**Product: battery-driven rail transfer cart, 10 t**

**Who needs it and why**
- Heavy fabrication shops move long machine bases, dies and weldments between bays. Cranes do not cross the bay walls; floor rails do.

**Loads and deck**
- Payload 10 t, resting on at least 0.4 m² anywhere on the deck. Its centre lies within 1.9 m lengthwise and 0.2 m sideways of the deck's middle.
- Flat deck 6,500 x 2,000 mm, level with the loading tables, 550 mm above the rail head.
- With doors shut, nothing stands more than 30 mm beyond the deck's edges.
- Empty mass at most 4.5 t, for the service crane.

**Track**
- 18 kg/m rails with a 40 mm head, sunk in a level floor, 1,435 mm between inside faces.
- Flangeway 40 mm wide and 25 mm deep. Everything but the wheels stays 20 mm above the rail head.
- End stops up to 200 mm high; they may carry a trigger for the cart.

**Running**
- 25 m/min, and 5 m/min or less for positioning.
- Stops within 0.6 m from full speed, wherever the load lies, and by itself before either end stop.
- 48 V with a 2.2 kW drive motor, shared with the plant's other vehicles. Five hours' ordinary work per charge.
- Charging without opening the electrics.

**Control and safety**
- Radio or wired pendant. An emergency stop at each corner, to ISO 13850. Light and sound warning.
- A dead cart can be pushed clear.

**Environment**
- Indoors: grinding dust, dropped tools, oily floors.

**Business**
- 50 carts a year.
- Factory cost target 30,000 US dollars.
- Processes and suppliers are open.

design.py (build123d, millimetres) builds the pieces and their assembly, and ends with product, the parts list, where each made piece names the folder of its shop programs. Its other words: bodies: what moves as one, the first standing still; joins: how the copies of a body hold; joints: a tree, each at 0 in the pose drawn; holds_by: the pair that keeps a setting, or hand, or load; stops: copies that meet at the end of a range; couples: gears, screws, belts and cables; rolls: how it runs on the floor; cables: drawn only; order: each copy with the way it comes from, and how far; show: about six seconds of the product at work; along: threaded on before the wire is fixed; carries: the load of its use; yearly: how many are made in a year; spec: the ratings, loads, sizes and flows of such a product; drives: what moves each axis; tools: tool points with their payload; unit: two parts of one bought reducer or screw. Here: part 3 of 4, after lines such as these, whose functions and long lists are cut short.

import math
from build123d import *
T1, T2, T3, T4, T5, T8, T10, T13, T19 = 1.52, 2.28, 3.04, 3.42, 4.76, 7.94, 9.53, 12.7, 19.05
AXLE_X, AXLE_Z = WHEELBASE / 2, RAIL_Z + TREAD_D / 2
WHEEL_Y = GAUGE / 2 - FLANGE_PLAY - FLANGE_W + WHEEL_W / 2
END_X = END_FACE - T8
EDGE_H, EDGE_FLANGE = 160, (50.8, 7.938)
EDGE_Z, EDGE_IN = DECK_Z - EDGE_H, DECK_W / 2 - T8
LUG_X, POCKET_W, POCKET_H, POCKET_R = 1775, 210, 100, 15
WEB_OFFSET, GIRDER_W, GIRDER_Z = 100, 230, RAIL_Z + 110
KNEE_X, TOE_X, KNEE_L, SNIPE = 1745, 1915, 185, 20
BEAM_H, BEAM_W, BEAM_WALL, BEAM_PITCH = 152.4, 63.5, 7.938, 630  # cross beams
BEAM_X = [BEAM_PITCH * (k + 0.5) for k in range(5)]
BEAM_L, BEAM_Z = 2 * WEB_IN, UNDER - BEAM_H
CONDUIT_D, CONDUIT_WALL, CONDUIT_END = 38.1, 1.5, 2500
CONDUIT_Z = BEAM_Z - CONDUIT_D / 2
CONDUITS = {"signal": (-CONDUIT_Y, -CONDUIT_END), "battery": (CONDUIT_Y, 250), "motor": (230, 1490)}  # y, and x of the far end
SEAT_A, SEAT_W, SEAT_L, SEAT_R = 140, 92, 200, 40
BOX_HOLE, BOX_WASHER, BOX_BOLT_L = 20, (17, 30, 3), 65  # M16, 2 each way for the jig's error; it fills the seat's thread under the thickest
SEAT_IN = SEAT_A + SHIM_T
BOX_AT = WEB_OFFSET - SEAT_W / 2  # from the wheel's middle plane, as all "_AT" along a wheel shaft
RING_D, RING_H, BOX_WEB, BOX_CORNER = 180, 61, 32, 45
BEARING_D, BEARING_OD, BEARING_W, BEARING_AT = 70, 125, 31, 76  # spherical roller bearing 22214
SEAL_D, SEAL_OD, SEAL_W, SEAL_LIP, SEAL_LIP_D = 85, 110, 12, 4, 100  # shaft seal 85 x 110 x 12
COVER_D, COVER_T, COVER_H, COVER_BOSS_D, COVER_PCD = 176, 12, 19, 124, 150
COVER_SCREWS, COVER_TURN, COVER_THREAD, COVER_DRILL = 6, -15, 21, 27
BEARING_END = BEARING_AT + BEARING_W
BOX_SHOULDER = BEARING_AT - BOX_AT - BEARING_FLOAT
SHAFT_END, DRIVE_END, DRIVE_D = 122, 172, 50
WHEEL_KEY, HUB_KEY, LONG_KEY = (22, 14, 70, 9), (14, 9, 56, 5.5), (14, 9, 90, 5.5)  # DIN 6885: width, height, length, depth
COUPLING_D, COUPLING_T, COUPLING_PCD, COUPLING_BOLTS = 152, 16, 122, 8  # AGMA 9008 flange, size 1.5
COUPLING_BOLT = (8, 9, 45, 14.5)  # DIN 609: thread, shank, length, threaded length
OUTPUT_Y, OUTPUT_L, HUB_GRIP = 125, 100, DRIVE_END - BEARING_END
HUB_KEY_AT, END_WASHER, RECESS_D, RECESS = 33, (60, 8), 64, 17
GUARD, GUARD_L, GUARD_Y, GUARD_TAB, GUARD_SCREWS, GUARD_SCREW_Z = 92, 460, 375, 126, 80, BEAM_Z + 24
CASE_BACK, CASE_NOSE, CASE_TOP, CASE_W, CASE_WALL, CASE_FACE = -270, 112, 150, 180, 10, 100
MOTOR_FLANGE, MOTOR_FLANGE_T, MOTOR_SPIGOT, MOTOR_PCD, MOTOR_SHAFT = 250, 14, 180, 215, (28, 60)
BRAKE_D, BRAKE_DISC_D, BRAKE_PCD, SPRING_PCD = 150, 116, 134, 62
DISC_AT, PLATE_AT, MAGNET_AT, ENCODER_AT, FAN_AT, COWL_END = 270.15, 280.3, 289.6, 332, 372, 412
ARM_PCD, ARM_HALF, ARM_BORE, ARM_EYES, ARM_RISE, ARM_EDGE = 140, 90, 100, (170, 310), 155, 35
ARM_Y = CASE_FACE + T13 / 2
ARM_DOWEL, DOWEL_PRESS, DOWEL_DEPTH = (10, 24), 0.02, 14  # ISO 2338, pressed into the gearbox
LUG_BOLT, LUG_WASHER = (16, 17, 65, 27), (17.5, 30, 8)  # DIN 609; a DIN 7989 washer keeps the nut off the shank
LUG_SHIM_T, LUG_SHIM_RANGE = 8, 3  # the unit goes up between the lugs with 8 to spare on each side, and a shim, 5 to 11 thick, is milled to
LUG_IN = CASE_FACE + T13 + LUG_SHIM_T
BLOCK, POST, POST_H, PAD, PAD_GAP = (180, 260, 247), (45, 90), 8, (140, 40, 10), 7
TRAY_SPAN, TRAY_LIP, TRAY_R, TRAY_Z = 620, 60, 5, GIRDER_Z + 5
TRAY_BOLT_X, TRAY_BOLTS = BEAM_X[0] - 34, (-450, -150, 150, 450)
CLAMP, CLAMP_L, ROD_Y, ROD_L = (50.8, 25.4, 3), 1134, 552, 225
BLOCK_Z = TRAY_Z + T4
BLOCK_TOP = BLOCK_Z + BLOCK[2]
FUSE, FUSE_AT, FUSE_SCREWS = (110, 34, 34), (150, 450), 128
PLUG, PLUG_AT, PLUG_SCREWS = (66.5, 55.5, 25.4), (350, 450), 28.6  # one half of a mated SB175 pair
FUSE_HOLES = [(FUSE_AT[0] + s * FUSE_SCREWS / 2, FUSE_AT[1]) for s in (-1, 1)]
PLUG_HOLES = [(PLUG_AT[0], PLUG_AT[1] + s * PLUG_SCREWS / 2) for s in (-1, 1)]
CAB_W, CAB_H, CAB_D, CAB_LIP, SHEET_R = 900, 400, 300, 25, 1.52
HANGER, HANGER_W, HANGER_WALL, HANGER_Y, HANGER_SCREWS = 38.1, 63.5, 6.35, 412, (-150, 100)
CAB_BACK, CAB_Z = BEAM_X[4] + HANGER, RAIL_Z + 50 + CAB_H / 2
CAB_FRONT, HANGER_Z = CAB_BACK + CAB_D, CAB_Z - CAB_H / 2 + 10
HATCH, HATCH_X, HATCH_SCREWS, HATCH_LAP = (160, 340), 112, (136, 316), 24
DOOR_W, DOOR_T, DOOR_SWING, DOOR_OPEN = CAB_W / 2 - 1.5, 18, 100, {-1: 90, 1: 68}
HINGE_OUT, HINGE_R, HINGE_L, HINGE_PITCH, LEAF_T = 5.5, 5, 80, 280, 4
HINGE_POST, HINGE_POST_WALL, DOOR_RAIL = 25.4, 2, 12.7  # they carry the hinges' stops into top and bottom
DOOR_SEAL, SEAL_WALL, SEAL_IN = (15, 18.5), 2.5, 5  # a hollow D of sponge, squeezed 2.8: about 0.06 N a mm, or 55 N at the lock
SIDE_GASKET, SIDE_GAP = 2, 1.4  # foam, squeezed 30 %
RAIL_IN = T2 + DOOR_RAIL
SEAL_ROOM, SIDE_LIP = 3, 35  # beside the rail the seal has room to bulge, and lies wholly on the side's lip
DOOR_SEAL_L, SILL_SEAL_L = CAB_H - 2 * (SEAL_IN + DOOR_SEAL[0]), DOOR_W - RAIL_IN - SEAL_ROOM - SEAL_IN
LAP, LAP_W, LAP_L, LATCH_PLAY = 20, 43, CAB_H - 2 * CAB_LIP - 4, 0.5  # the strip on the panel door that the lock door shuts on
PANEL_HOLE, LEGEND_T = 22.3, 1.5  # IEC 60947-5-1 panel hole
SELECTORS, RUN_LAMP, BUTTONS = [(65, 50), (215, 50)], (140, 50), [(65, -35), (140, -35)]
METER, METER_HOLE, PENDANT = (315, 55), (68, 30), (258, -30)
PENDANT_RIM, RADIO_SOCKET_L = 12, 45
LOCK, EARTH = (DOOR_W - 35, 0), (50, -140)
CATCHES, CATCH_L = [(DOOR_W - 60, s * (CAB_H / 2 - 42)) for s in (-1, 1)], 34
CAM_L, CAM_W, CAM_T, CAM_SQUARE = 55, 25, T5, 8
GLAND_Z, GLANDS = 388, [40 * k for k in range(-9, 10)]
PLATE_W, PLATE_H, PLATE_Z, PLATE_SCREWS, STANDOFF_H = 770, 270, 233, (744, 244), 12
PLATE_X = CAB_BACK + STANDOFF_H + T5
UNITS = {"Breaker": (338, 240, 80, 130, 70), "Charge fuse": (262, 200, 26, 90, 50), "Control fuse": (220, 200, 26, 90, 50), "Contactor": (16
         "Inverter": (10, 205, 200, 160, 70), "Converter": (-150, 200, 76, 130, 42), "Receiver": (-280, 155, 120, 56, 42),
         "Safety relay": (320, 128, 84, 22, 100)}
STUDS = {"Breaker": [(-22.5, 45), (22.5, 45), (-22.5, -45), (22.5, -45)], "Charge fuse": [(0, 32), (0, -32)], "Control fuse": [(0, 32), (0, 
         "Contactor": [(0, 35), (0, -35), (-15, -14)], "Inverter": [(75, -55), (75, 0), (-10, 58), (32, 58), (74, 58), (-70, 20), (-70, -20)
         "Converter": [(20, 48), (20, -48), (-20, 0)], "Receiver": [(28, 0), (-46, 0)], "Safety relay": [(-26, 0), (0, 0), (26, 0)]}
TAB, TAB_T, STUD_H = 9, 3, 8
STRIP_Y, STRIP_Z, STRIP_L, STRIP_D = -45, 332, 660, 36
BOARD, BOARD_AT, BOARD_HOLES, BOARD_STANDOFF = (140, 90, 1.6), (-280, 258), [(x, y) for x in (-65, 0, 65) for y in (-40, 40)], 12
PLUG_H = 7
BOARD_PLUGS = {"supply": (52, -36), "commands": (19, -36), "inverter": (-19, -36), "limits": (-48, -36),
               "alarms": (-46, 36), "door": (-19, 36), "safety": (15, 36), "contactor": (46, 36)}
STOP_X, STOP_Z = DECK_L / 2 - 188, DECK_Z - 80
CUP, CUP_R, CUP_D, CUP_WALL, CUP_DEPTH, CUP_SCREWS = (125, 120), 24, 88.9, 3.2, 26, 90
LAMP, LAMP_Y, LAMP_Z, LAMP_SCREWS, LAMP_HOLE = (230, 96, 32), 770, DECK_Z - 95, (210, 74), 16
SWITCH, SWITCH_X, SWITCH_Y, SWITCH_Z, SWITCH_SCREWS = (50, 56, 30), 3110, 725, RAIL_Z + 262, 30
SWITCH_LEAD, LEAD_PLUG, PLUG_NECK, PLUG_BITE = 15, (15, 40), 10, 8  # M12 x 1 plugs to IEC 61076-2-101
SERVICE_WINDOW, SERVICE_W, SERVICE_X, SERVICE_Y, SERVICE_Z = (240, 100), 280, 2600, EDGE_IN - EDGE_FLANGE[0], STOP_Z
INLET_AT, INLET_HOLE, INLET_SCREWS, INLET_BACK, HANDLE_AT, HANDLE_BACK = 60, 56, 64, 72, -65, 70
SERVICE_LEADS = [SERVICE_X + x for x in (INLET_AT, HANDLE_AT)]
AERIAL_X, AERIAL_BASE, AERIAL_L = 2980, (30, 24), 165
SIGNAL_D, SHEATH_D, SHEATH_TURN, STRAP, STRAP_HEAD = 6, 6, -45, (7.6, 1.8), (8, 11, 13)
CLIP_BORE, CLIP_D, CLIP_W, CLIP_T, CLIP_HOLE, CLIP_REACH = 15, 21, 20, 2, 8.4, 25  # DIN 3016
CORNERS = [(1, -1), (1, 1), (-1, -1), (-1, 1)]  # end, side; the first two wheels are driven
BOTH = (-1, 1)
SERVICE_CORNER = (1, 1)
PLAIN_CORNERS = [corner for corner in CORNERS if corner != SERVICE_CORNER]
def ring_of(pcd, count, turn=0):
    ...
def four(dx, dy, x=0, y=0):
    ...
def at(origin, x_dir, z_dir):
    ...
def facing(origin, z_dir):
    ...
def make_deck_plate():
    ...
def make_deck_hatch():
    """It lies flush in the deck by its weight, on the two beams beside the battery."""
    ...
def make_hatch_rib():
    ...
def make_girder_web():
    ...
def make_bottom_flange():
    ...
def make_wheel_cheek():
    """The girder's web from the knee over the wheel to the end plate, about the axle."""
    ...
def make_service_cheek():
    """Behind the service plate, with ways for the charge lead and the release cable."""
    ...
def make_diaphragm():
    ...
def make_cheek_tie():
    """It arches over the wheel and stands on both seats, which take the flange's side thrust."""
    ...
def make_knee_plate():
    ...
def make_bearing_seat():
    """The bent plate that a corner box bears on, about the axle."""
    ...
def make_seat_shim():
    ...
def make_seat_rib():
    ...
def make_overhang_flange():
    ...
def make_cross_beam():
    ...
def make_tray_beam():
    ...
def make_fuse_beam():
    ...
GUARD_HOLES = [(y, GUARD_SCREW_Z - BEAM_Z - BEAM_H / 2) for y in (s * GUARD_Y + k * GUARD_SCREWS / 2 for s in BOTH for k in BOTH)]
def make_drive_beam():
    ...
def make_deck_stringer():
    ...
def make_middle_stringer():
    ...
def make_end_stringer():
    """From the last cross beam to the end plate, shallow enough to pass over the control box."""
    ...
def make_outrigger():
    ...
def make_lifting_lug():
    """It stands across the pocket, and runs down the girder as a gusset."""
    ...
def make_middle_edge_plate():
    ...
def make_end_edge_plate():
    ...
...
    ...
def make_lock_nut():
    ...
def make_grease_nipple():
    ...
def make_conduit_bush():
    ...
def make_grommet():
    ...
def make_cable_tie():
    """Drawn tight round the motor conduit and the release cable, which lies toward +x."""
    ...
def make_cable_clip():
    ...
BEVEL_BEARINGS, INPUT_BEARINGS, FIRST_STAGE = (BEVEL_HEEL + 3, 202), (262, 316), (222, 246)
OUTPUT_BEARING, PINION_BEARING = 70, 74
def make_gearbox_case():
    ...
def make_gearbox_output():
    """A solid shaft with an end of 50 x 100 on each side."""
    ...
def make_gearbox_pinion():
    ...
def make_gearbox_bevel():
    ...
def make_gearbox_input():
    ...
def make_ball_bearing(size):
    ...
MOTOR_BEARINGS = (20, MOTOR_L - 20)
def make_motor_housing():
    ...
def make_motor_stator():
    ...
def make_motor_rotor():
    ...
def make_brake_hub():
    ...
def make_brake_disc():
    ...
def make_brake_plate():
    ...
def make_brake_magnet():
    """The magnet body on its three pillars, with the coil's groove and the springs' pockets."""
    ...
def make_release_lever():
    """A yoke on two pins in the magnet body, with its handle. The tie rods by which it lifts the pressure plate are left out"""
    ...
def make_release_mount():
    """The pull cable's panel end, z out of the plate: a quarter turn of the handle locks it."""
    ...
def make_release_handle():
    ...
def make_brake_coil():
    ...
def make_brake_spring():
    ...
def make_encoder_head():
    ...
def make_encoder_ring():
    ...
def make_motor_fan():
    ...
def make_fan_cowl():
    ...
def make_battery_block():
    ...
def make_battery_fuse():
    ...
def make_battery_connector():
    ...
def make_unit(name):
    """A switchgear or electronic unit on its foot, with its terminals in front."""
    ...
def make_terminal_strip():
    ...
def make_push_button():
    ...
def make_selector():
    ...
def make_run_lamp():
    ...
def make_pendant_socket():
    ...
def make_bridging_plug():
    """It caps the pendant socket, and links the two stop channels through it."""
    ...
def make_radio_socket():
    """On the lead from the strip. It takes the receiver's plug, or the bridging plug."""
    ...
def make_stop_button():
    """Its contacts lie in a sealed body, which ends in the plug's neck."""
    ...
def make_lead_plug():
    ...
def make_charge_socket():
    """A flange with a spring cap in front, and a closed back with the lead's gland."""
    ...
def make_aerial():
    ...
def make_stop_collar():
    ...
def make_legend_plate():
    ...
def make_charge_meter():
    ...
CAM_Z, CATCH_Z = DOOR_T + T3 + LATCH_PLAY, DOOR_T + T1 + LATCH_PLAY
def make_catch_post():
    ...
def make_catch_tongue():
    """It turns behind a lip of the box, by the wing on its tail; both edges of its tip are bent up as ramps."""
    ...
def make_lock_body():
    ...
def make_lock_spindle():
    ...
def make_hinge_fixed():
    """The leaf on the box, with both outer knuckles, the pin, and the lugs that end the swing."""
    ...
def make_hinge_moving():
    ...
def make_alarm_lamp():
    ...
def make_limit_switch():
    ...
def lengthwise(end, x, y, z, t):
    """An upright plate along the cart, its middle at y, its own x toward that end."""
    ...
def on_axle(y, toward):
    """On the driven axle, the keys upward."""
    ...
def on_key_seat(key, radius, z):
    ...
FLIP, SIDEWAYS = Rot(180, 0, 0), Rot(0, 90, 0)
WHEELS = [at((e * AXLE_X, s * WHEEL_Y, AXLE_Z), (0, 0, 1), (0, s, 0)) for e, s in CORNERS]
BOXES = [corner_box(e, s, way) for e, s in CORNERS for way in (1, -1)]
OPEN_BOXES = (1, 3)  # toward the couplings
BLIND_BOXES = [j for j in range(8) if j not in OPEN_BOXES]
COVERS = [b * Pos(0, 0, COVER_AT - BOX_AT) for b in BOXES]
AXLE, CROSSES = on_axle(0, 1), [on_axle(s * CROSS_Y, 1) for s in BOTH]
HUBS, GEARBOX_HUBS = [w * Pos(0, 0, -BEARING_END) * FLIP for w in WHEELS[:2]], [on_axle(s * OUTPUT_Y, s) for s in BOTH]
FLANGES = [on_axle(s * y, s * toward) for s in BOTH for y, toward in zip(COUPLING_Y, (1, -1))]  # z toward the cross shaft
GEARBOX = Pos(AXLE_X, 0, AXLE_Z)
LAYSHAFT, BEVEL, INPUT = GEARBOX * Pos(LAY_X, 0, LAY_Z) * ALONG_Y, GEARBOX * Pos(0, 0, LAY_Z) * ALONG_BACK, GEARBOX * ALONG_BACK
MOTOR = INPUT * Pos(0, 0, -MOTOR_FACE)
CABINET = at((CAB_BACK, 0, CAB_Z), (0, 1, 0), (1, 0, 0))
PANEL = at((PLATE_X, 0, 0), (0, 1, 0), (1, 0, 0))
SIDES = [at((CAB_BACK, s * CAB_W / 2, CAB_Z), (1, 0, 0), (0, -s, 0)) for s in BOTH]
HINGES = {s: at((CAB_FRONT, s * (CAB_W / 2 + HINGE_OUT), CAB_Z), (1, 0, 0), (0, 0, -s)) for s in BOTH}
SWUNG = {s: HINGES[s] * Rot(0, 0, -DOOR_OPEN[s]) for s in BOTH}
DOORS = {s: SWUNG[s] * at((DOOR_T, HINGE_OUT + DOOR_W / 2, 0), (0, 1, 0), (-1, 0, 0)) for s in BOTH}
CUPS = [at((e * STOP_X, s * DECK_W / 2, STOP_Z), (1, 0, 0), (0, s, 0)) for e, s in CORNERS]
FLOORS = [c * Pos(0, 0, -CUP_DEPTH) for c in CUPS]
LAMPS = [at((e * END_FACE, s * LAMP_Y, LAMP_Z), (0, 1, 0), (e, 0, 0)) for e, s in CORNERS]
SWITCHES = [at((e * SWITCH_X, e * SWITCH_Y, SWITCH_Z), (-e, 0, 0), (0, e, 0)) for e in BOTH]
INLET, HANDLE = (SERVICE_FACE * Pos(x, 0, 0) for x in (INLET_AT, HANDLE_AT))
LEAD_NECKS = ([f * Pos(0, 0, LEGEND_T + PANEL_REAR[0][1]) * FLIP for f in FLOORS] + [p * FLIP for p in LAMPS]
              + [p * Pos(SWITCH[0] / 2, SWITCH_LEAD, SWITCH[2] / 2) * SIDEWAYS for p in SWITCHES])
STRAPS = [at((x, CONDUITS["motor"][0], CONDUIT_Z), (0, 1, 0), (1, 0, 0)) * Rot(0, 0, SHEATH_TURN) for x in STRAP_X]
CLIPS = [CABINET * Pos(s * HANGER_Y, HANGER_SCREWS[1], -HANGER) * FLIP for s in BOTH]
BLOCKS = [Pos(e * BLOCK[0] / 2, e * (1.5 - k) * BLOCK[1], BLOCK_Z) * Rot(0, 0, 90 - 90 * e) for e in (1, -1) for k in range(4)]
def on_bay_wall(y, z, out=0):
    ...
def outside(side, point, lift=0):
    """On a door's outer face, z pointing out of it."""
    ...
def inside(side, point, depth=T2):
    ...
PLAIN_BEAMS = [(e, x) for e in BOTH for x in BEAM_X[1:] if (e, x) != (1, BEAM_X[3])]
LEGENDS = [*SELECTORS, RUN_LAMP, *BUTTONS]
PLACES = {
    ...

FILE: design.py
    "Shaft seal": [b * Pos(0, 0, SEAL_LIP) for b in BOXES] + [COVERS[j] * Pos(0, 0, COVER_T) * FLIP for j in OPEN_BOXES],
    "Bearing inner": [b * Pos(0, 0, BEARING_AT - BOX_AT) for b in BOXES],
    "Bearing outer": [b * Pos(0, 0, BEARING_AT - BOX_AT) for b in BOXES],
    "Locating ring": [b * Pos(0, 0, z) for b in BOXES[::2] for z in (BOX_SHOULDER, BEARING_END - BOX_AT)],
    "Grease nipple": [b * NIPPLE_PLACE * Pos(0, 0, 1) for b in BOXES],
    "Lock nut": [BOXES[j] * Pos(0, 0, BEARING_END - BOX_AT) for j in BLIND_BOXES],
    "Cover gasket": [b * Pos(0, 0, RING_H) for b in BOXES],
    "Blind cover": [COVERS[j] for j in BLIND_BOXES],
    "Seal cover": [COVERS[j] for j in OPEN_BOXES],
    "Cover screw": [c * Pos(x, y, COVER_T) for c in COVERS for x, y in ring_of(COVER_PCD, COVER_SCREWS, COVER_TURN)],
    "Seat shim": [b * p for b in BOXES for p in (at((0, SEAT_IN, 0), (1, 0, 0), (0, -1, 0)), at((-SEAT_IN, 0, SEAT_W), (0, -1, 0), (1, 0, 0)))],
    "Box washer": [b * p for b in BOXES for p in BOLT_PLACES],
    "Box bolt": [b * p * Pos(0, 0, BOX_WASHER[2]) for b in BOXES for p in BOLT_PLACES],
    # drive line
    "Cross shaft": CROSSES, "Gear hub": FLANGES, "Gear sleeve": FLANGES,
    "Long key": [c * on_key_seat(LONG_KEY, DRIVE_D / 2, z) for c in CROSSES for z in CROSS_KEYS] + [h * on_key_seat(LONG_KEY, DRIVE_D / 2, OUTPUT_L / 2) for h in GEARBOX_HUBS],
    "Coupling hub": HUBS, "Gearbox hub": GEARBOX_HUBS, "Hub key": [h * on_key_seat(HUB_KEY, DRIVE_D / 2, HUB_KEY_AT) for h in HUBS],
    "End washer": [f * Pos(0, 0, -RECESS) for f in FLANGES], "End screw": [f * Pos(0, 0, END_WASHER[1] - RECESS) for f in FLANGES],
    "Coupling bolt": [f * Pos(x, y, COUPLING_T) for f in FLANGES for x, y in COUPLING_HOLES],
    "Coupling nut": [f * Pos(x, y, -COUPLING_T) * FLIP for f in FLANGES for x, y in COUPLING_HOLES],
    "Coupling guard": [Pos(AXLE_X, s * GUARD_Y, AXLE_Z) for s in BOTH],
    "Guard screw": [Pos(BEAM_X[3] + T3, y, GUARD_SCREW_Z) * SIDEWAYS for y, _ in GUARD_HOLES],
    "Gearbox case": [GEARBOX], "Gearbox output": [AXLE], "Gearbox pinion": [LAYSHAFT], "Gearbox bevel": [BEVEL], "Gearbox input": [INPUT],
    "Output bearing": [AXLE * Pos(0, 0, z) for z in (-OUTPUT_BEARING - 20, OUTPUT_BEARING)],
    "Lay bearing": [LAYSHAFT * Pos(0, 0, z) for z in (-PINION_BEARING - 16, PINION_BEARING)] + [BEVEL * Pos(0, 0, z) for z in BEVEL_BEARINGS],
    "Input bearing": [INPUT * Pos(0, 0, z) for z in INPUT_BEARINGS],
    **{name: [MOTOR] for name in ("Motor housing", "Motor stator", "Motor rotor", "Brake hub", "Brake disc", "Brake plate", "Brake magnet", "Brake coil", "Release lever", "Encoder head", "Encoder ring", "Fan cowl")},
    "Motor fan": [MOTOR * Pos(0, 0, FAN_AT)],
    "Motor bearing": [MOTOR * Pos(0, 0, z) for z in MOTOR_BEARINGS],
    "Brake spring": [MOTOR * Pos(x, y, MAGNET_AT - 0.3) for x, y in ring_of(SPRING_PCD, 4)],
    "Motor bolt": [MOTOR * Pos(x, y, MOTOR_FLANGE_T) for x, y in ring_of(MOTOR_PCD, 4, 45)],
    "Torque arm": [lengthwise(1, AXLE_X, s * ARM_Y, AXLE_Z, T13) for s in BOTH],
    "Arm bolt": [on_axle(s * (CASE_FACE + T13), s) * Pos(x, y) for s in BOTH for x, y in ring_of(ARM_PCD, 4, 45)],
    "Arm dowel": [facing((AXLE_X + x, s * (CASE_FACE + T13 - ARM_DOWEL[1]), AXLE_Z + z), (0, s, 0)) for s in BOTH for x, z in DOWEL_HOLES],
    "Lug shim": [lengthwise(1, AXLE_X, s * (LUG_IN - LUG_SHIM_T / 2), AXLE_Z, LUG_SHIM_T) for s in BOTH],
    **{name: [facing((AXLE_X + x, s * y, AXLE_Z + z), (0, s * out, 0)) for s in BOTH for x, z in ARM_HOLES]
       for name, y, out in (("Lug bolt", CASE_FACE, -1), ("Lug washer", LUG_IN + T13, 1), ("Lug nut", LUG_IN + T13 + LUG_WASHER[2], 1))},
    # battery
    "Battery tray": [Pos(0, 0, TRAY_Z)], "Battery block": BLOCKS, "Battery clamp": [Pos(0, 0, BLOCK_TOP) * Rot(0, 0, 90)],
    "Battery pad": [b * at((BLOCK[0] / 2 + PAD_GAP - PAD[2], 0, TRAY_LIP / 2), (0, 1, 0), (1, 0, 0)) for b in BLOCKS]
                   + [at((e * BLOCK[0] / 2, s * (2 * BLOCK[1] + PAD_GAP - PAD[2]), BLOCK_Z + TRAY_LIP / 2), (1, 0, 0), (0, s, 0)) for e, s in CORNERS],
    "Clamp rod": [Pos(0, s * ROD_Y, TRAY_Z + TRAY_LIP - 15 + ROD_L) for s in BOTH],
    "Clamp nut": [p for s in BOTH for p in (Pos(0, s * ROD_Y, TRAY_Z + TRAY_LIP) * FLIP, Pos(0, s * ROD_Y, TRAY_Z + TRAY_LIP + T4), Pos(0, s * ROD_Y, BLOCK_TOP + CLAMP[2]))],
    "Battery fuse": [on_bay_wall(*FUSE_AT)], "Battery socket": [on_bay_wall(*PLUG_AT)], "Battery plug": [on_bay_wall(PLUG_AT[0] + PLUG[0], PLUG_AT[1])],
    "Fuse screw": [on_bay_wall(y, z, TAB_T) for y, z in FUSE_HOLES], "Socket screw": [on_bay_wall(y, z, PLUG[2]) for y, z in PLUG_HOLES],
    "Tray washer": [Pos(e * TRAY_BOLT_X, y, BEAM_Z - T4) * FLIP for e in BOTH for y in TRAY_BOLTS],

    "Tray bolt": [Pos(e * TRAY_BOLT_X, y, BEAM_Z - T4 - 2.5) * FLIP for e in BOTH for y in TRAY_BOLTS],
    "Tray nut": [Pos(e * TRAY_BOLT_X, y, BEAM_Z + BEAM_WALL) for e in BOTH for y in TRAY_BOLTS],
    # control box
    "Box shell": [CABINET], "Box side": SIDES,
    "Hinge post": [Pos(CAB_FRONT - SHEET_BEND - 0.5 - HINGE_POST / 2, s * (CAB_W / 2 - T1 - HINGE_POST / 2), CAB_Z) for s in BOTH],
    "Side gasket": [p * Pos(HATCH_X, 0, -SIDE_GASKET) for p in SIDES], "Side cover": [p * Pos(HATCH_X, 0, -SIDE_GAP - T1) for p in SIDES],
    "Clinch nut": [p * Pos(x, y, T1) for p in SIDES for x, y in four(*HATCH_SCREWS, HATCH_X)],
    "Side screw": [p * Pos(x, y, -SIDE_GAP - T1) * FLIP for p in SIDES for x, y in four(*HATCH_SCREWS, HATCH_X)],
    "Hinge fixed": [HINGES[s] * Pos(0, 0, k * HINGE_PITCH / 2) for s in BOTH for k in BOTH],
    "Hinge moving": [SWUNG[s] * Pos(0, 0, k * HINGE_PITCH / 2) for s in BOTH for k in BOTH],
    "Panel door": [DOORS[-1]], "Lock door": [DOORS[1]], "Door lap": [inside(-1, (DOOR_W - LAP + LAP_W / 2, 0), DOOR_T)],
    "Door rail": [inside(s, (T2 + DOOR_RAIL / 2, 0), DOOR_T - 0.5 - DOOR_RAIL / 2) * Rot(0, 0, 90) for s in BOTH],
    "Door seal": [inside(s, (edge + DOOR_SEAL[0] / 2, 0), T2 + DOOR_SEAL[1] / 2) * Rot(0, 0, 90) for s, edge in ((-1, RAIL_IN + SEAL_ROOM), (1, RAIL_IN + SEAL_ROOM), (1, DOOR_W - SEAL_IN - DOOR_SEAL[0]))],
    "Sill seal": [inside(s, (RAIL_IN + SEAL_ROOM + SILL_SEAL_L / 2, k * (DOOR_SEAL_L + DOOR_SEAL[0]) / 2), T2 + DOOR_SEAL[1] / 2) for s in BOTH for k in BOTH],
    **{name: [inside(-1, p, 0) for p in CATCHES] for name in ("Catch post", "Catch tongue")}, "Earth stud": [inside(1, EARTH, 0)],
    "Legend plate": [outside(-1, p) for p in LEGENDS],
    "Selector": [outside(-1, p, LEGEND_T) for p in SELECTORS], "Run lamp": [outside(-1, RUN_LAMP, LEGEND_T)],
    "Push button": [outside(-1, p, LEGEND_T) for p in BUTTONS], "Pendant socket": [outside(-1, PENDANT)], "Charge meter": [outside(-1, METER)],
    "Bridging plug": [outside(-1, PENDANT, PENDANT_RIM)],
    "Lock body": [outside(1, LOCK)], "Lock spindle": [outside(1, LOCK) * Rot(0, 0, 90)],
    "Lock cam": [inside(1, LOCK, CAM_Z) * Rot(0, 0, 90)], "Cam screw": [inside(1, LOCK, CAM_Z + CAM_T)],
    "Panel nut": [inside(-1, p) for p in (*LEGENDS, PENDANT)] + [inside(1, LOCK) * Rot(0, 0, 30)] + [f * Pos(0, 0, -T4) * FLIP for f in FLOORS] + [HANDLE * Pos(0, 0, -T8) * FLIP],
    "Gland": [CABINET * Pos(y, GLAND_Z - CAB_Z, 0) * FLIP for y in GLANDS],
    "Gland nut": [CABINET * Pos(y, GLAND_Z - CAB_Z, T1) for y in GLANDS],
    "Plate standoff": [CABINET * Pos(y, z) for y, z in four(*PLATE_SCREWS, 0, PLATE_Z - CAB_Z)],
    "Mounting plate": [PANEL * Pos(0, PLATE_Z, -T5)],
    "Plate screw": [PANEL * Pos(y, z) for y, z in four(*PLATE_SCREWS, 0, PLATE_Z)],
    **{name: [PANEL * Pos(*size[:2])] for name, size in UNITS.items()},
    "Radio socket": [PANEL * Pos(*UNITS["Receiver"][:2]) * Pos(*STUDS["Receiver"][0], UNITS["Receiver"][4])],
    "Terminal strip": [PANEL * Pos(STRIP_Y, STRIP_Z)],
    "Unit screw": [PANEL * Pos(y, z, TAB_T) for y, z in UNIT_SCREWS],
    "Board standoff": [PANEL * Pos(y, z, -T5) for y, z in BOARD_SCREWS],
    "Relay board": [PANEL * Pos(*BOARD_AT, BOARD_STANDOFF - T5)],
    "Board screw": [PANEL * Pos(y, z, BOARD_STANDOFF - T5 + BOARD[2]) for y, z in BOARD_SCREWS],
    "Hanger washer": [CABINET * Pos(s * HANGER_Y, z, T1) for s in BOTH for z in HANGER_SCREWS],
    "Hanger screw": [CABINET * Pos(s * HANGER_Y, z, T1 + 1.6) for s in BOTH for z in HANGER_SCREWS],
    "Hanger nut": [CABINET * Pos(s * HANGER_Y, z, -HANGER - clip) * FLIP for s in BOTH for z, clip in zip(HANGER_SCREWS, (0, CLIP_T))],
    # outside fittings
    "Cup flange": CUPS, "Cup tube": FLOORS, "Cup floor": [f * Pos(0, 0, -T4) for f in FLOORS],
    "Stop collar": FLOORS, "Stop button": [f * Pos(0, 0, LEGEND_T) for f in FLOORS],
    "Cup screw": [c * Pos(x, y, T4) for c in CUPS for x, y in four(CUP_SCREWS, CUP_SCREWS)],
    "Alarm lamp": LAMPS, "Lamp screw": [p * Pos(x, y, 4) for p in LAMPS for x, y in four(*LAMP_SCREWS)],
    "Limit switch": SWITCHES, "Switch screw": [p * Pos(s * SWITCH_SCREWS / 2, 0, 7) for p in SWITCHES for s in BOTH],
    "Lead plug": [p * Pos(0, 0, PLUG_NECK - PLUG_BITE) for p in LEAD_NECKS],
    "Charge socket": [INLET], "Inlet screw": [INLET * Pos(x, y, 4) for x, y in four(INLET_SCREWS, INLET_SCREWS)],
    "Release mount": [HANDLE], "Release handle": [HANDLE], "Aerial": [Pos(AERIAL_X, EDGE_IN - EDGE_FLANGE[0] / 2, EDGE_Z) * FLIP],
    "Grommet": [lengthwise(e, e * STOP_X, s * (WHEEL_Y + way * WEB_OFFSET), STOP_Z, T10) for e, s in CORNERS for way in (1, -1)]
               + [lengthwise(1, x, WHEEL_Y + way * WEB_OFFSET, SERVICE_Z, T10) for x in SERVICE_LEADS for way in (1, -1)],
    "Cable tie": STRAPS, "Cable clip": CLIPS,
}


def copies(name, piece):
    return [place * piece for place in PLACES[name]]


if __name__ == "__main__":
    assembly = Compound(children=[
        *copies("Deck plate", make_deck_plate()),  # Deck plate
        *copies("Deck hatch", make_deck_hatch()),  # Deck hatch
        *copies("Hatch rib", make_hatch_rib()),  # Hatch rib
        *copies("Bottom flange", make_bottom_flange()),  # Bottom flange
        *copies("Girder web", make_girder_web()),  # Girder web
        *copies("Diaphragm", make_diaphragm()),  # Diaphragm
        *copies("Wheel cheek", make_wheel_cheek()),  # Wheel cheek
        *copies("Service cheek", make_service_cheek()),  # Service cheek
        *copies("Bearing seat", make_bearing_seat()),  # Bearing seat
        *copies("Cheek tie", make_cheek_tie()),  # Cheek tie
        *copies("Knee plate", make_knee_plate()),  # Knee plate
        *copies("Overhang flange", make_overhang_flange()),  # Overhang flange
        *copies("Seat rib", make_seat_rib()),  # Seat rib
        *copies("Tray beam", make_tray_beam()),  # Tray beam
        *copies("Fuse beam", make_fuse_beam()),  # Fuse beam
        *copies("Cross beam", make_cross_beam()),  # Cross beam
        *copies("Drive beam", make_drive_beam()),  # Drive beam
        *copies("Middle stringer", make_middle_stringer()),  # Middle stringer
        *copies("Deck stringer", make_deck_stringer()),  # Deck stringer
        *copies("End stringer", make_end_stringer()),  # End stringer
        *copies("Outrigger", make_outrigger()),  # Outrigger
        *copies("Lifting lug", make_lifting_lug()),  # Lifting lug
        *copies("Middle edge plate", make_middle_edge_plate()),  # Middle edge plate
        *copies("End edge plate", make_end_edge_plate()),  # End edge plate
        *copies("Service edge plate", make_service_edge_plate()),  # Service edge plate
        *copies("Middle edge flange", make_middle_edge_flange()),  # Middle edge flange
        *copies("End edge flange", make_end_edge_flange()),  # End edge flange
        *copies("Control end plate", make_control_end_plate()),  # Control end plate
        *copies("Idle end plate", make_idle_end_plate()),  # Idle end plate
        *copies("Box hanger", make_box_hanger()),  # Box hanger
        *copies("Torque lug", make_torque_lug()),  # Torque lug
        *copies("Service plate", make_service_plate()),  # Service plate
        *copies("Switch bracket", make_switch_bracket()),  # Switch bracket
        *copies("Signal conduit", make_signal_conduit()),  # Signal conduit
        *copies("Battery conduit", make_battery_conduit()),  # Battery conduit
        *copies("Motor conduit", make_motor_conduit()),  # Motor conduit
        *copies("Rear conduit", make_rear_conduit()),  # Rear conduit
        *copies("Conduit bush", make_conduit_bush()),  # Conduit bush
        *copies("Wheel", make_wheel()),  # Wheel
        *copies("Drive shaft", make_drive_shaft()),  # Drive shaft
        *copies("Idle shaft", make_idle_shaft()),  # Idle shaft
        *copies("Wheel key", make_key(WHEEL_KEY)),  # Wheel key
        *copies("Spacer sleeve", make_spacer_sleeve()),  # Spacer sleeve
        *copies("Bearing box", make_bearing_box()),  # Bearing box
        *copies("Shaft seal", make_shaft_seal()),  # Shaft seal
        *copies("Bearing inner", make_bearing_inner()),  # Bearing inner
        *copies("Bearing outer", make_bearing_outer()),  # Bearing outer
        *copies("Locating ring", make_locating_ring()),  # Locating ring
        *copies("Grease nipple", make_grease_nipple()),  # Grease nipple
        *copies("Lock nut", make_lock_nut()),  # Lock nut
        *copies("Cover gasket", make_cover_gasket()),  # Cover gasket
        *copies("Blind cover", make_blind_cover()),  # Blind cover
        *copies("Seal cover", make_seal_cover()),  # Seal cover
        *copies("Cover screw", make_bolt(10, 30)),  # Cover screw
        *copies("Seat shim", make_seat_shim()),  # Seat shim
        *copies("Box washer", ring(*BOX_WASHER[:2], 0, BOX_WASHER[2])),  # Box washer
        *copies("Box bolt", make_bolt(16, BOX_BOLT_L)),  # Box bolt
        *copies("Cross shaft", make_cross_shaft()),  # Cross shaft
        *copies("Long key", make_key(LONG_KEY)),  # Long key
        *copies("Coupling hub", make_coupling_hub()),  # Coupling hub
        *copies("Gearbox hub", make_gearbox_hub()),  # Gearbox hub
        *copies("Gear hub", make_gear_hub()),  # Gear hub
        *copies("Gear sleeve", make_gear_sleeve()),  # Gear sleeve
        *copies("Hub key", make_key(HUB_KEY)),  # Hub key
        *copies("End washer", make_end_washer()),  # End washer
        *copies("End screw", make_bolt(12, 30)),  # End screw
        *copies("Coupling bolt", make_fitted_bolt(*COUPLING_BOLT)),  # Coupling bolt
        *copies("Coupling nut", make_nylon_nut(8)),  # Coupling nut
        *copies("Coupling guard", make_coupling_guard()),  # Coupling guard
        *copies("Guard screw", make_bolt(8, 12)),  # Guard screw
        *copies("Gearbox case", make_gearbox_case()),  # Gearbox case
        *copies("Gearbox output", make_gearbox_output()),  # Gearbox output
        *copies("Gearbox pinion", make_gearbox_pinion()),  # Gearbox pinion
        *copies("Gearbox bevel", make_gearbox_bevel()),  # Gearbox bevel
        *copies("Gearbox input", make_gearbox_input()),  # Gearbox input
        *copies("Output bearing", make_ball_bearing("6014")),  # Output bearing
        *copies("Lay bearing", make_ball_bearing("6206")),  # Lay bearing
        *copies("Input bearing", make_ball_bearing("6009")),  # Input bearing
        *copies("Motor housing", make_motor_housing()),  # Motor housing
        *copies("Motor stator", make_motor_stator()),  # Motor stator
        *copies("Motor rotor", make_motor_rotor()),  # Motor rotor
        *copies("Brake hub", make_brake_hub()),  # Brake hub
        *copies("Brake disc", make_brake_disc()),  # Brake disc
        *copies("Brake plate", make_brake_plate()),  # Brake plate
        *copies("Brake magnet", make_brake_magnet()),  # Brake magnet
        *copies("Brake coil", make_brake_coil()),  # Brake coil
        *copies("Release lever", make_release_lever()),  # Release lever
        *copies("Encoder head", make_encoder_head()),  # Encoder head
        *copies("Encoder ring", make_encoder_ring()),  # Encoder ring
        *copies("Motor fan", make_motor_fan()),  # Motor fan
        *copies("Fan cowl", make_fan_cowl()),  # Fan cowl
        *copies("Motor bearing", make_ball_bearing("6206")),  # Motor bearing
        *copies("Brake spring", make_brake_spring()),  # Brake spring
        *copies("Motor bolt", make_bolt(12, 30)),  # Motor bolt
        *copies("Torque arm", make_torque_arm()),  # Torque arm
        *copies("Arm bolt", make_bolt(12, 30)),  # Arm bolt
        *copies("Arm dowel", make_dowel(*ARM_DOWEL)),  # Arm dowel
        *copies("Lug shim", make_lug_shim()),  # Lug shim
        *copies("Lug bolt", make_fitted_bolt(*LUG_BOLT)),  # Lug bolt
        *copies("Lug washer", ring(*LUG_WASHER[:2], 0, LUG_WASHER[2])),  # Lug washer
        *copies("Lug nut", make_nylon_nut(16)),  # Lug nut
        *copies("Battery tray", make_battery_tray()),  # Battery tray
        *copies("Battery pad", make_battery_pad()),  # Battery pad
        *copies("Battery block", make_battery_block()),  # Battery block
        *copies("Battery clamp", make_battery_clamp()),  # Battery clamp
        *copies("Clamp rod", turned(shank(10, ROD_L))),  # Clamp rod
        *copies("Clamp nut", make_nylon_nut(10)),  # Clamp nut
        *copies("Battery fuse", make_battery_fuse()),  # Battery fuse
        *copies("Battery socket", make_battery_connector()),  # Battery socket
        *copies("Battery plug", make_battery_connector()),  # Battery plug
        *copies("Fuse screw", make_pan_screw(6, 12)),  # Fuse screw
        *copies("Socket screw", make_pan_screw(6, 35)),  # Socket screw
        *copies("Tray washer", ring(13, 24, 0, 2.5)),  # Tray washer
        *copies("Tray bolt", make_bolt(12, 30)),  # Tray bolt
        *copies("Tray nut", make_weld_nut()),  # Tray nut
        *copies("Box shell", make_box_shell()),  # Box shell
        *copies("Box side", make_box_side()),  # Box side
        *copies("Hinge post", make_hinge_post()),  # Hinge post
        *copies("Side gasket", make_side_gasket()),  # Side gasket
        *copies("Side cover", make_side_cover()),  # Side cover
        *copies("Clinch nut", turned([(2.5, -0.9), (3.2, -0.9), (3.2, 0), (4.35, 0), (4.35, 2), (2.5, 2)])),  # Clinch nut
        *copies("Side screw", make_pan_screw(5, 8)),  # Side screw
        *copies("Hinge fixed", make_hinge_fixed()),  # Hinge fixed
        *copies("Hinge moving", make_hinge_moving()),  # Hinge moving
        *copies("Panel door", make_panel_door()),  # Panel door
        *copies("Lock door", make_lock_door()),  # Lock door
        *copies("Door lap", make_door_lap()),  # Door lap
        *copies("Door rail", make_door_rail()),  # Door rail
        *copies("Door seal", make_door_seal()),  # Door seal
        *copies("Sill seal", make_sill_seal()),  # Sill seal
        *copies("Catch post", make_catch_post()),  # Catch post
        *copies("Catch tongue", make_catch_tongue()),  # Catch tongue
        *copies("Earth stud", turned([(0, 0), (3, 0), (3, 12, 0.6), (0, 12)])),  # Earth stud
        *copies("Legend plate", make_legend_plate()),  # Legend plate
        *copies("Selector", make_selector()),  # Selector
        *copies("Run lamp", make_run_lamp()),  # Run lamp
        *copies("Push button", make_push_button()),  # Push button
        *copies("Pendant socket", make_pendant_socket()),  # Pendant socket
        *copies("Bridging plug", make_bridging_plug()),  # Bridging plug
        *copies("Charge meter", make_charge_meter()),  # Charge meter
        *copies("Lock body", make_lock_body()),  # Lock body
        *copies("Lock spindle", make_lock_spindle()),  # Lock spindle
        *copies("Lock cam", make_lock_cam()),  # Lock cam
        *copies("Cam screw", make_pan_screw(6, 12)),  # Cam screw
        *copies("Panel nut", make_nut(22)),  # Panel nut
        *copies("Gland", make_gland()),  # Gland
        *copies("Gland nut", make_nut(16, 8)),  # Gland nut
        *copies("Plate standoff", ring(6, 8.7, 0, STANDOFF_H)),  # Plate standoff
        *copies("Mounting plate", make_mounting_plate()),  # Mounting plate
        *copies("Plate screw", make_pan_screw(6, 12)),  # Plate screw
        *copies("Breaker", make_unit("Breaker")),  # Breaker
        *copies("Charge fuse", make_unit("Charge fuse")),  # Charge fuse
        *copies("Control fuse", make_unit("Control fuse")),  # Control fuse
        *copies("Contactor", make_unit("Contactor")),  # Contactor
        *copies("Inverter", make_unit("Inverter")),  # Inverter
        *copies("Converter", make_unit("Converter")),  # Converter
        *copies("Receiver", make_unit("Receiver")),  # Receiver
        *copies("Radio socket", make_radio_socket()),  # Radio socket
        *copies("Safety relay", make_unit("Safety relay")),  # Safety relay
        *copies("Terminal strip", make_terminal_strip()),  # Terminal strip
        *copies("Unit screw", make_pan_screw(5, 8)),  # Unit screw
        *copies("Board standoff", ring(3, 4.2, 0, BOARD_STANDOFF)),  # Board standoff
        *copies("Relay board", make_relay_board()),  # Relay board
        *copies("Board screw", make_pan_screw(3, 6)),  # Board screw
        *copies("Hanger washer", ring(8.4, 16, 0, 1.6)),  # Hanger washer
        *copies("Hanger screw", make_bolt(8, 55)),  # Hanger screw
        *copies("Hanger nut", make_nylon_nut(8)),  # Hanger nut
        *copies("Cup flange", make_cup_flange()),  # Cup flange
        *copies("Cup tube", make_cup_tube()),  # Cup tube
        *copies("Cup floor", make_cup_floor()),  # Cup floor
        *copies("Stop collar", make_stop_collar()),  # Stop collar
        *copies("Stop button", make_stop_button()),  # Stop button
        *copies("Cup screw", make_button_screw()),  # Cup screw
        *copies("Alarm lamp", make_alarm_lamp()),  # Alarm lamp
        *copies("Lamp screw", make_pan_screw(5, 12)),  # Lamp screw
        *copies("Limit switch", make_limit_switch()),  # Limit switch
        *copies("Switch screw", make_pan_screw(5, 12)),  # Switch screw
        *copies("Lead plug", make_lead_plug()),  # Lead plug
        *copies("Charge socket", make_charge_socket()),  # Charge socket
        *copies("Inlet screw", make_pan_screw(5, 12)),  # Inlet screw
        *copies("Release mount", make_release_mount()),  # Release mount
        *copies("Release handle", make_release_handle()),  # Release handle
        *copies("Aerial", make_aerial()),  # Aerial
        *copies("Grommet", make_grommet()),  # Grommet
        *copies("Cable tie", make_cable_tie()),  # Cable tie
        *copies("Cable clip", make_cable_clip()),  # Cable clip
    ])


# ---------------------------------------------------------------- names of copies
def every(*pieces):
    return [f"{piece}-{k + 1}" for piece in pieces for k in range(len(PLACES[piece]))]


def share(piece, k, parts):
    """The k-th of so many equal shares of a piece's copies."""
    names = every(piece)
    size = len(names) // parts
    return names[k * size:(k + 1) * size]


def one(piece, k=0):
    return every(piece)[k]


def cheeks_at(corner):
    """The outer cheek and the inner one."""
    return every("Service cheek") if corner == SERVICE_CORNER else share("Wheel cheek", PLAIN_CORNERS.index(corner), len(PLAIN_CORNERS))


def edge_plate_at(corner):
    return one("Service edge plate") if corner == SERVICE_CORNER else one("End edge plate", PLAIN_CORNERS.index(corner))


def spot(place, x=0, y=0, z=0):
    return tuple((place * Pos(x, y, z)).position)


def way(place, x=0, y=0, z=1):
    return tuple(round(b - a, 6) for a, b in zip(spot(place), spot(place, x, y, z)))


# ---------------------------------------------------------------- joins and order of assembly
JOINS = []
UP, DOWN, AHEAD, ASTERN = (0, 0, 1), (0, 0, -1), (1, 0, 0), (-1, 0, 0)


def put(names, start=None, travel=40, **held):
    """One step; weld=, press= and so on name what its copies are joined to."""
    names = [names] if isinstance(names, str) else names
    for how, others in held.items():
        JOINS.extend([name, other, how] for name in names for other in ([others] if isinstance(others, str) else others))
    return {"put": names, **({"from": start, "travel": travel} if start else {})}


def each(names, *args, **held):
    return [put(name, *args, **held) for name in names]


def group(name, steps):
    return {"group": name, "steps": steps}


def axial(piece, picks, travel=40, **held):
    """Like parts that each come along their own z."""
    return [put(one(piece, k), way(PLACES[piece][k]), travel, **held) for k in picks]


def girder(g):
    """MAG welds throughout the frame."""
    side, flange, webs = BOTH[g], one("Bottom flange", g), share("Girder web", g, 2)
    steps = [put(flange), put(webs[1], UP, weld=flange), put(share("Diaphragm", g, 2), UP, 450, weld=[flange, webs[1]]), put(webs[0], (0, side, 0), weld=flange)]
    JOINS.extend([name, webs[0], "weld"] for name in share("Diaphragm", g, 2))
    for k, (end, s) in enumerate(CORNERS):
        if s == side:
            cheeks, seats = cheeks_at((end, s)), share("Bearing seat", k, 4)
            steps += [put(cheek, (end, 0, 0), weld=web) for cheek, web in zip(cheeks, webs)]
            steps += [put(share("Cheek tie", k, 4), UP, 170, weld=cheeks), put(one("Knee plate", k), DOWN, 150, weld=cheeks)]
            steps += [put(seat, DOWN, 330, weld=[cheek, *share("Cheek tie", k, 4)[:2]]) for seat, cheek in zip(seats, cheeks)]
            steps += [put(one("Overhang flange", k), DOWN, weld=cheeks + seats), put(share("Seat rib", k, 4), (0, side, 0), 60, weld=[cheeks[0], seats[0]])]
    return group(f"girder {g + 1}", steps)


def frame():
    """Built upside down on the deck."""
    decks = dict(zip(BOTH, every("Deck plate")))
    upright = lambda e, s, x, k: share("Girder web", BOTH.index(s), 2)[k] if x < KNEE_X else cheeks_at((e, s))[k]
    beams = dict(zip([(-1, BEAM_X[0]), (1, BEAM_X[0]), (1, BEAM_X[3]), *PLAIN_BEAMS], every("Tray beam", "Fuse beam", "Drive beam", "Cross beam")))
    steps = [put(decks[-1]), put(decks[1], AHEAD, weld=decks[-1])]
    for i, e in enumerate(BOTH):
        walls = [[upright(e, s, x, 1) for s in BOTH] for x in BEAM_X]
        ribs = share("Middle stringer", i, 2)
        steps += [put(ribs, DOWN, weld=decks[e]), put(beams[e, BEAM_X[0]], (-e, 0, 0), 80, weld=[decks[e], *ribs, *walls[0]])]
        for k, x in enumerate(BEAM_X[1:], 1):
            steps += [put(beams[e, x], (e, 0, 0), 80, weld=[decks[e], *ribs, *walls[k]])]
            ribs = share("Deck stringer", 3 * i + k - 1, 6) + every("Torque lug") * ((e, k) == (1, 3)) if k < 4 else share("End stringer", i, 2)
            steps += [put(ribs, DOWN, 270, weld=[decks[e], beams[e, x]])]
    steps += [{**put(nut, weld=beams[e, BEAM_X[0]]), "path": [(0, 0, 2), (e * BEAM_W, 0, 0), (0, 0, -BEAM_H)]} for i, e in enumerate(BOTH) for nut in share("Tray nut", i, 2)]
    steps += [put(f"@girder {g + 1}", (0, s, 0), 100) for g, s in enumerate(BOTH)]
    JOINS.extend([web, deck, "weld"] for web in every("Girder web") for deck in decks.values())
    for k, (e, s) in enumerate(CORNERS):
        JOINS.extend([cheek, decks[e], "weld"] for cheek in cheeks_at((e, s)))
        steps += [put(name, (0, s, 0), 170, weld=[decks[e], upright(e, s, x, 0)]) for x, name in zip(BEAM_X, share("Outrigger", k, 4))]
        steps += [put(one("Lifting lug", k), (0, s, 0), 170, weld=[decks[e], upright(e, s, LUG_X, 0)])]
    steps += [put("Service plate-1", DOWN, 250, weld=decks[1])]
    JOINS.append(["Service plate-1", one("End edge flange", CORNERS.index(SERVICE_CORNER)), "weld"])
    for g, s in enumerate(BOTH):
        middle, mine = one("Middle edge plate", g), [k for k, corner in enumerate(CORNERS) if corner[1] == s]
        arms = [name for k in mine for name in share("Outrigger", k, 4)[:3]]
        steps += [put(middle, (0, s, 0), weld=[*decks.values(), *arms]), put(one("Middle edge flange", g), DOWN, weld=[middle, *arms])]
        for k in mine:
            plate, arms = edge_plate_at(CORNERS[k]), share("Outrigger", k, 4)[3:]
            steps += [put(plate, (0, s, 0), weld=[decks[CORNERS[k][0]], middle, one("Lifting lug", k), *arms]), put(one("End edge flange", k), DOWN, weld=[plate, *arms])]
    for i, (e, plate) in enumerate(((1, "Control end plate-1"), (-1, "Idle end plate-1"))):
        sides = [name for s in BOTH for name in (*cheeks_at((e, s)), edge_plate_at((e, s)))]
        steps += [put(plate, (e, 0, 0), weld=[decks[e], *share("End stringer", BOTH.index(e), 2), *share("Overhang flange", i, 2), *sides])]
    steps += [put(every("Box hanger"), DOWN, 500, weld=[decks[1], beams[1, BEAM_X[4]]])]
    steps += [put(one("Switch bracket", i), DOWN, weld=one("Overhang flange", CORNERS.index((e, e)))) for i, e in enumerate(BOTH)]
    for kind, (y, start) in CONDUITS.items():
        steps += [{**put(f"{kind.capitalize()} conduit-1", weld=[name for (e, x), name in beams.items() if start < e * x < CONDUIT_END]), "path": [(0, -math.copysign(60, y), 0), (0, 0, -300)]}]
    return group("frame", steps + [put("Rear conduit-1", DOWN, weld=beams[-1, BEAM_X[4]])])


def corner_unit(j):
    box, away = one("Bearing box", j), way(BOXES[j])
    located = [] if j % 2 else [put(one("Locating ring", j), away, 80)]
    return group(f"box {j + 1}", [put(box), put(one("Shaft seal", j), away, 100, press=box), *located,
                                  put([one("Bearing inner", j), one("Bearing outer", j)], away, 80), *axial("Grease nipple", [j], 20)])


def wheel_set(k):
    """The inner side comes first: a coupling hub is pressed on cold through its seal while the shaft's outer end is still bare for the anvil."""
    shaft, out = (every("Drive shaft") + every("Idle shaft"))[k], way(WHEELS[k])
    keys = [one("Wheel key", k)] + every("Hub key")[k:k + 1]
    steps = [put(shaft), put(keys, UP, 20, press=shaft), put(one("Wheel", k), out, 180, press=shaft), put(one("Spacer sleeve", k), out, 90)]
    for j in (2 * k + 1, 2 * k):
        away = way(BOXES[j])
        JOINS.append([one("Bearing inner", j), shaft, "press"])
        steps += [put(f"@box {j + 1}", away, 130), *([] if j % 2 else [put(one("Locating ring", j + 1), away, 80)]), put(one("Cover gasket", j), away, 80)]
        if j in BLIND_BOXES:
            steps += [put(one(piece, BLIND_BOXES.index(j)), away, 45) for piece in ("Lock nut", "Blind cover")]
        else:
            steps += [put(f"@seal cover {k + 1}", away, 80)]
        steps += [put(share("Cover screw", j, 8), away)]
        if j in OPEN_BOXES:
            steps += [put(one("Coupling hub", k), way(HUBS[k]), 80, press=shaft), *axial("End washer", [2 * k + 1], 30), *axial("End screw", [2 * k + 1], 50)]
    return group(f"wheel {k + 1}", steps)


GEARBOX_PARTS = ("Gearbox case", "Gearbox output", "Gearbox pinion", "Gearbox bevel", "Gearbox input", "Output bearing", "Lay bearing", "Input bearing")
ROTOR_PARTS = ("Motor rotor", "Brake hub", "Brake disc", "Encoder ring", "Motor fan")
STATOR_PARTS = ("Motor housing", "Motor stator", "Motor bearing", "Brake plate", "Brake magnet", "Brake coil", "Brake spring", "Release lever", "Encoder head", "Fan cowl")


def gear_motor():
    shaft = "Gearbox output-1"
    steps = [put(every(*GEARBOX_PARTS)), put(every(*STATOR_PARTS, *ROTOR_PARTS), ASTERN, 80), put(every("Motor bolt"), ASTERN)]
    for k, s in enumerate(BOTH):
        out = (0, s, 0)
        steps += [put(share("Arm dowel", k, 2), out, 140, press="Gearbox case-1"), put(one("Torque arm", k), out, 140), put(share("Arm bolt", k, 2), out),
                  put(one("Long key", 4 + k), UP, 20, press=shaft),
                  put(one("Gearbox hub", k), out, 120, press=shaft), *axial("End washer", [2 * k], 30), *axial("End screw", [2 * k], 50)]
    return group("gear motor", steps)


def cross_shaft(k):
    shaft = one("Cross shaft", k)
    steps = [put(shaft), put(share("Long key", k, 3), UP, 20, press=shaft)]
    for j in (2 * k, 2 * k + 1):
        JOINS.append([one("Gear hub", j), shaft, "press"])
        steps += [put([one("Gear hub", j), one("Gear sleeve", j)], way(FLANGES[j], z=-1), 120)]
    return group(f"cross shaft {k + 1}", steps)


def battery_tray():
    nuts = every("Clamp nut")
    return group("battery tray", [put("Battery tray-1"), put(every("Battery pad"), UP, 300, glue="Battery tray-1"), put(every("Clamp rod"), UP, 300),
                                  put(nuts[::3], DOWN, 20), put(nuts[1::3], UP, 240)])

def battery():
    """From above, through the hatches, with the cart on its wheels."""
    sideways = lambda names, out: {"put": names, "path": [(-out, 0, 0), (0, 0, 200)]}
    steps = [sideways(["Battery fuse-1"], 10), sideways(every("Battery socket", "Battery plug"), 10), *(sideways([name], 50) for name in every("Fuse screw", "Socket screw")),
             *each(every("Battery block"), UP, 450), put("Battery clamp-1", UP, 200), put(every("Clamp nut")[2::3], UP, 200)]
    return steps + [put(f"@hatch {k + 1}", UP, 100) for k in range(2)]


def hatch(k):
    lid = one("Deck hatch", k)
    JOINS.extend([lid, beam, "rests"] for beam in every("Tray beam", "Fuse beam"))
    return group(f"hatch {k + 1}", [put(lid), put(share("Hatch rib", k, 2), DOWN, weld=lid)])


def through_doors(piece):
    """Small parts that are carried in between the open doors."""
    return [{"put": [name], "path": [(200, 0, 0), (0, -place.position.Y / 2 - 1, 0), (CAB_W, 0, 0)]} for name, place in zip(every(piece), PLACES[piece])]


def door_seals(k):
    """Along the hinge, top and bottom; the lock door has one more, on the lap."""
    return (every("Door seal")[1:] if k else ["Door seal-1"]) + share("Sill seal", k, 2)


def control_box():
    shell, plate, doors = "Box shell-1", "Mounting plate-1", dict(zip(BOTH, ("Panel door-1", "Lock door-1")))
    panel = [put(plate), put(every("Board standoff"), ASTERN, 15, press=plate), put(every(*UNITS, "Terminal strip"), AHEAD), put(every("Unit screw"), AHEAD, 15),
             put("Relay board-1", AHEAD), put(every("Board screw"), AHEAD, 15), put("Radio socket-1", AHEAD)]
    near, far = way(DOORS[-1], z=-1), way(DOORS[1], z=-1)
    catches = [put([post, tongue], way(DOORS[-1])) for post, tongue in zip(every("Catch post"), every("Catch tongue"))]
    JOINS.extend([post, doors[-1], "weld"] for post in every("Catch post"))
    fittings = {-1: [put("Door lap-1", way(DOORS[-1]), weld=doors[-1]), *catches], 1: [put("Earth stud-1", far, 20, press=doors[1])]}
    steps, aside = [put(shell), put(every("Plate standoff"), ASTERN, 20, press=shell)], [group("panel", panel)]
    for k, s in enumerate(BOTH):  # TIG welds; the side is plug-welded to the post behind each hinge
        side, post, out = one("Box side", k), one("Hinge post", k), (0, s, 0)
        aside += [group(f"side {k + 1}", [put(side), put(share("Clinch nut", k, 2), (0, -s, 0), 10, press=side)]),
                  group(f"door {k + 1}", [put(doors[s]), *fittings[s], put(one("Door rail", k), way(DOORS[s]), weld=doors[s])])]
        steps += [put(post, out, weld=[shell, side]), put(f"@side {k + 1}", out)]
        steps += [put([fixed, moving], out, 20) for fixed, moving in zip(share("Hinge fixed", k, 2), share("Hinge moving", k, 2))]
        steps += [put(f"@door {k + 1}", way(DOORS[s], 1, 0, 0))]
        JOINS.extend([[side, shell, "weld"], *([leaf, side, "weld"] for leaf in share("Hinge fixed", k, 2)), *([leaf, doors[s], "weld"] for leaf in share("Hinge moving", k, 2))])
    for k, s in enumerate(BOTH):  # after powder coating
        steps += [*each([one("Side gasket", k), one("Side cover", k)], (0, s, 0)), put(share("Side screw", k, 2), (0, s, 0), 15),
                  *each(door_seals(k), way(DOORS[s]), 30, glue=doors[s])]
    steps += [put(every("Gland"), ASTERN, 20), *through_doors("Gland nut"), {"put": ["@panel"], "path": [(CAB_D + 60, 0, 0), (0, 0, CAB_H)]}, *through_doors("Plate screw"),
              put(every("Legend plate"), near), put(every("Selector", "Run lamp", "Push button", "Pendant socket"), near, 60), put(every("Panel nut")[:6], way(DOORS[-1]), 50),
              put("Bridging plug-1", near), put("Charge meter-1", near, snap=doors[-1]),
              put(["Lock body-1", "Lock spindle-1"], far), put("Panel nut-7", way(DOORS[1]), 25), put("Lock cam-1", way(DOORS[1]), 10), put("Cam screw-1", way(DOORS[1]), 15)]
    return [*aside, group("control box", steps)]


def stop_unit(k):
    out = way(CUPS[k])
    cup = [put(one("Cup tube", k)), put(one("Cup floor", k), way(CUPS[k], z=-1), weld=one("Cup tube", k)), put(one("Cup flange", k), out, weld=one("Cup tube", k))]
    return group(f"stop {k + 1}", [*cup, put(one("Stop collar", k), out), put(one("Stop button", k), out, 80), put(one("Panel nut", 7 + k), way(CUPS[k], z=-1), 60),
                                   *axial("Lead plug", [k], 20)])


def lamp_unit(k):
    """The lead is drawn out through the end plate, and plugged on before the lamp is fitted."""
    return group(f"lamp {k + 1}", [put(one("Alarm lamp", k)), *axial("Lead plug", [4 + k], 20)])


def final_assembly():
    bushes = [{**put(name, press=f"{kind.capitalize()} conduit-1"), "path": [(e * 15, 0, 0), (0, -CONDUITS[kind][0] / 3, 0), (0, 0, -CONDUIT_Z)]}
              for k, kind in enumerate(CONDUITS) for e, name in zip(BOTH, share("Conduit bush", k, 4))]
    bushes += [put(name, (0, s, 0), 15, press="Rear conduit-1") for s, name in zip(BOTH, share("Conduit bush", 3, 4))]
    shims = [put(name, (e, 0, -1), 500) for k, (e, s) in enumerate(CORNERS) for name in share("Seat shim", k, 4)]
    steps = [put("@frame"), *bushes, *shims, *(put(f"@wheel {k + 1}", (e, 0, -1), 500) for k, (e, _) in enumerate(CORNERS))]
    for j in range(16):
        steps += [put(share(piece, j, 16), way(PLACES[piece][2 * j]), BOX_BOLT_L + 10) for piece in ("Box washer", "Box bolt")]
    steps += [put("@gear motor", DOWN, 400), *({"put": [name], "path": [(ARM_EYES[1] - ARM_EYES[0], 0, 0), (0, 0, -BEAM_Z)]} for name in every("Lug shim")),
              *axial("Lug bolt", range(4), 75), *axial("Lug washer", range(4)), *axial("Lug nut", range(4)), *(put(f"@cross shaft {k + 1}", DOWN, 280) for k in range(2))]
    for j, flange in enumerate(FLANGES):
        steps += [*each(share("Coupling bolt", j, 4), way(flange), 50), *each(share("Coupling nut", j, 4), way(flange, z=-1), 16)]
    steps += [{"put": [name], "path": [(out, 0, 0), (0, 0, -BEAM_Z - 50)]} for piece, out in (("Coupling guard", 10), ("Guard screw", 45)) for name in every(piece)]
    steps += [put("@battery tray", DOWN, 320), put(every("Tray washer"), DOWN), put(every("Tray bolt"), DOWN),
              put("@control box", AHEAD, 420), *through_doors("Hanger washer"), *through_doors("Hanger screw"), *each(every("Cable clip", "Hanger nut"), ASTERN, 20)]
    grommets = every("Grommet")
    for k, (e, s) in enumerate(CORNERS):
        steps += [put(name, (0, s * w, 0), 20, snap=cheek) for name, cheek, w in zip(grommets[2 * k:], cheeks_at((e, s)), (1, -1))]
        steps += [put(f"@stop {k + 1}", (0, s, 0), 130), put(share("Cup screw", k, 4), (0, s, 0), 20), put(f"@lamp {k + 1}", (e, 0, 0), 60), put(share("Lamp screw", k, 4), (e, 0, 0), 20)]
    for k, e in enumerate(BOTH):
        steps += [put(one("Limit switch", k), (0, e, 0)), put(share("Switch screw", k, 2), (0, e, 0)), *axial("Lead plug", [8 + k], 20)]
    far = (0, 1, 0)
    steps += [put(name, (0, w, 0), 20, snap=cheek) for name, cheek, w in zip(grommets[2 * len(CORNERS):], 2 * every("Service cheek"), 2 * (1, -1))]
    steps += [put("Charge socket-1", far, 140), put(every("Inlet screw"), far, 80), put(every("Release mount", "Release handle"), far, 140),
              {"put": [one("Panel nut", 11)], "path": [(0, -HANDLE_BACK, 0), (0, 0, -70), (0, 50, 0), (0, 0, -150)]},
              *({**put(name, tie="Motor conduit-1"), "in_place": "tied"} for name in every("Cable tie")),
              put("Aerial-1", DOWN, magnet=one("End edge flange", CORNERS.index(SERVICE_CORNER)))]
    return steps + battery()


ORDER = [girder(0), girder(1), frame(), *map(corner_unit, range(8)),
         *[group(f"seal cover {k + 1}", [put(one("Seal cover", k)), put(one("Shaft seal", 8 + k), way(WHEELS[k]), 30, press=one("Seal cover", k))]) for k in range(2)],
         *map(wheel_set, range(4)), gear_motor(), *map(cross_shaft, range(2)), battery_tray(), *map(hatch, range(2)), *control_box(),
         *map(stop_unit, range(4)), *map(lamp_unit, range(4)), *final_assembly()]


# ---------------------------------------------------------------- cables
def cable(d, colour, *points, body="frame", bend=3.3):
    """A cable along a line of corners, each bent to a radius of so many diameters."""
    line = [Vector(p) for p in points]
    ways = [(b - a).normalized() for a, b in zip(line, line[1:])]
    through = [(line[0], ways[0])]
    for corner, a, b in zip(line[1:], ways, ways[1:]):
        reach = bend * d * math.tan(math.radians(a.get_angle(b)) / 2)
        through += [(corner - a * reach, a), (corner + b * reach, b)] if reach > 0.01 else [(corner, a)]
    return {"d": d, "finish": f"{colour} rubber", "through": [[body, tuple(p), tuple(w)] for p, w in [*through, (line[-1], ways[-1])]]}


def stud(unit, k):
    y, z, _, _, d = UNITS[unit]
    return (PLATE_X + d + STUD_H, y + STUDS[unit][k][0], z + STUDS[unit][k][1])


def plug(name):
    return (PLATE_X - T5 + BOARD_STANDOFF + BOARD[2] + PLUG_H, BOARD_AT[0] + BOARD_PLUGS[name][0], BOARD_AT[1] + BOARD_PLUGS[name][1])


def strip(y, dz=0):
    return (PLATE_X + STRIP_D, y, STRIP_Z + dz)


def jumper(d, colour, a, b, rise):
    x = PLATE_X + rise
    return cable(d, colour, a, (x, *a[1:]), (x, *b[1:]), b)


def from_box(end, gland, rise, behind):
    """From a terminal out through its gland, to a place behind the box."""
    x, y = PLATE_X + rise, GLANDS[gland]
    return [end, (x, *end[1:]), (x, y, GLAND_Z), (behind, y, GLAND_Z)]


def in_conduit(kind, k, count):
    """Both ends of one of the cables that lie side by side in a conduit."""
    y, start = CONDUITS[kind]
    dy, dz = ring_of(21, count, 90)[k]
    return [(CONDUIT_END + 45, y + dy, CONDUIT_Z + dz), (start - 45, y + dy, CONDUIT_Z + dz)]


def lead_end(k):
    return spot(PLACES["Lead plug"][k], z=LEAD_PLUG[1])


def to_stop(e, s):
    return [(e * STOP_X, s * 520, STOP_Z), lead_end(CORNERS.index((e, s)))]


def to_lamp(e, s):
    return [(e * STOP_X, s * 560, STOP_Z - 9), (e * STOP_X, s * LAMP_Y, STOP_Z - 9), (e * (END_X - 90), s * LAMP_Y, LAMP_Z), lead_end(4 + CORNERS.index((e, s)))]


def to_switch(e):
    end = lead_end(8 + BOTH.index(e))
    return [(e * 2980, e * 540, end[2]), (e * 2980, *end[1:]), end]


def signal(gland, behind, *rest):
    return cable(SIGNAL_D, "grey", *from_box(strip(GLANDS[gland]), gland, 75, behind), *rest)
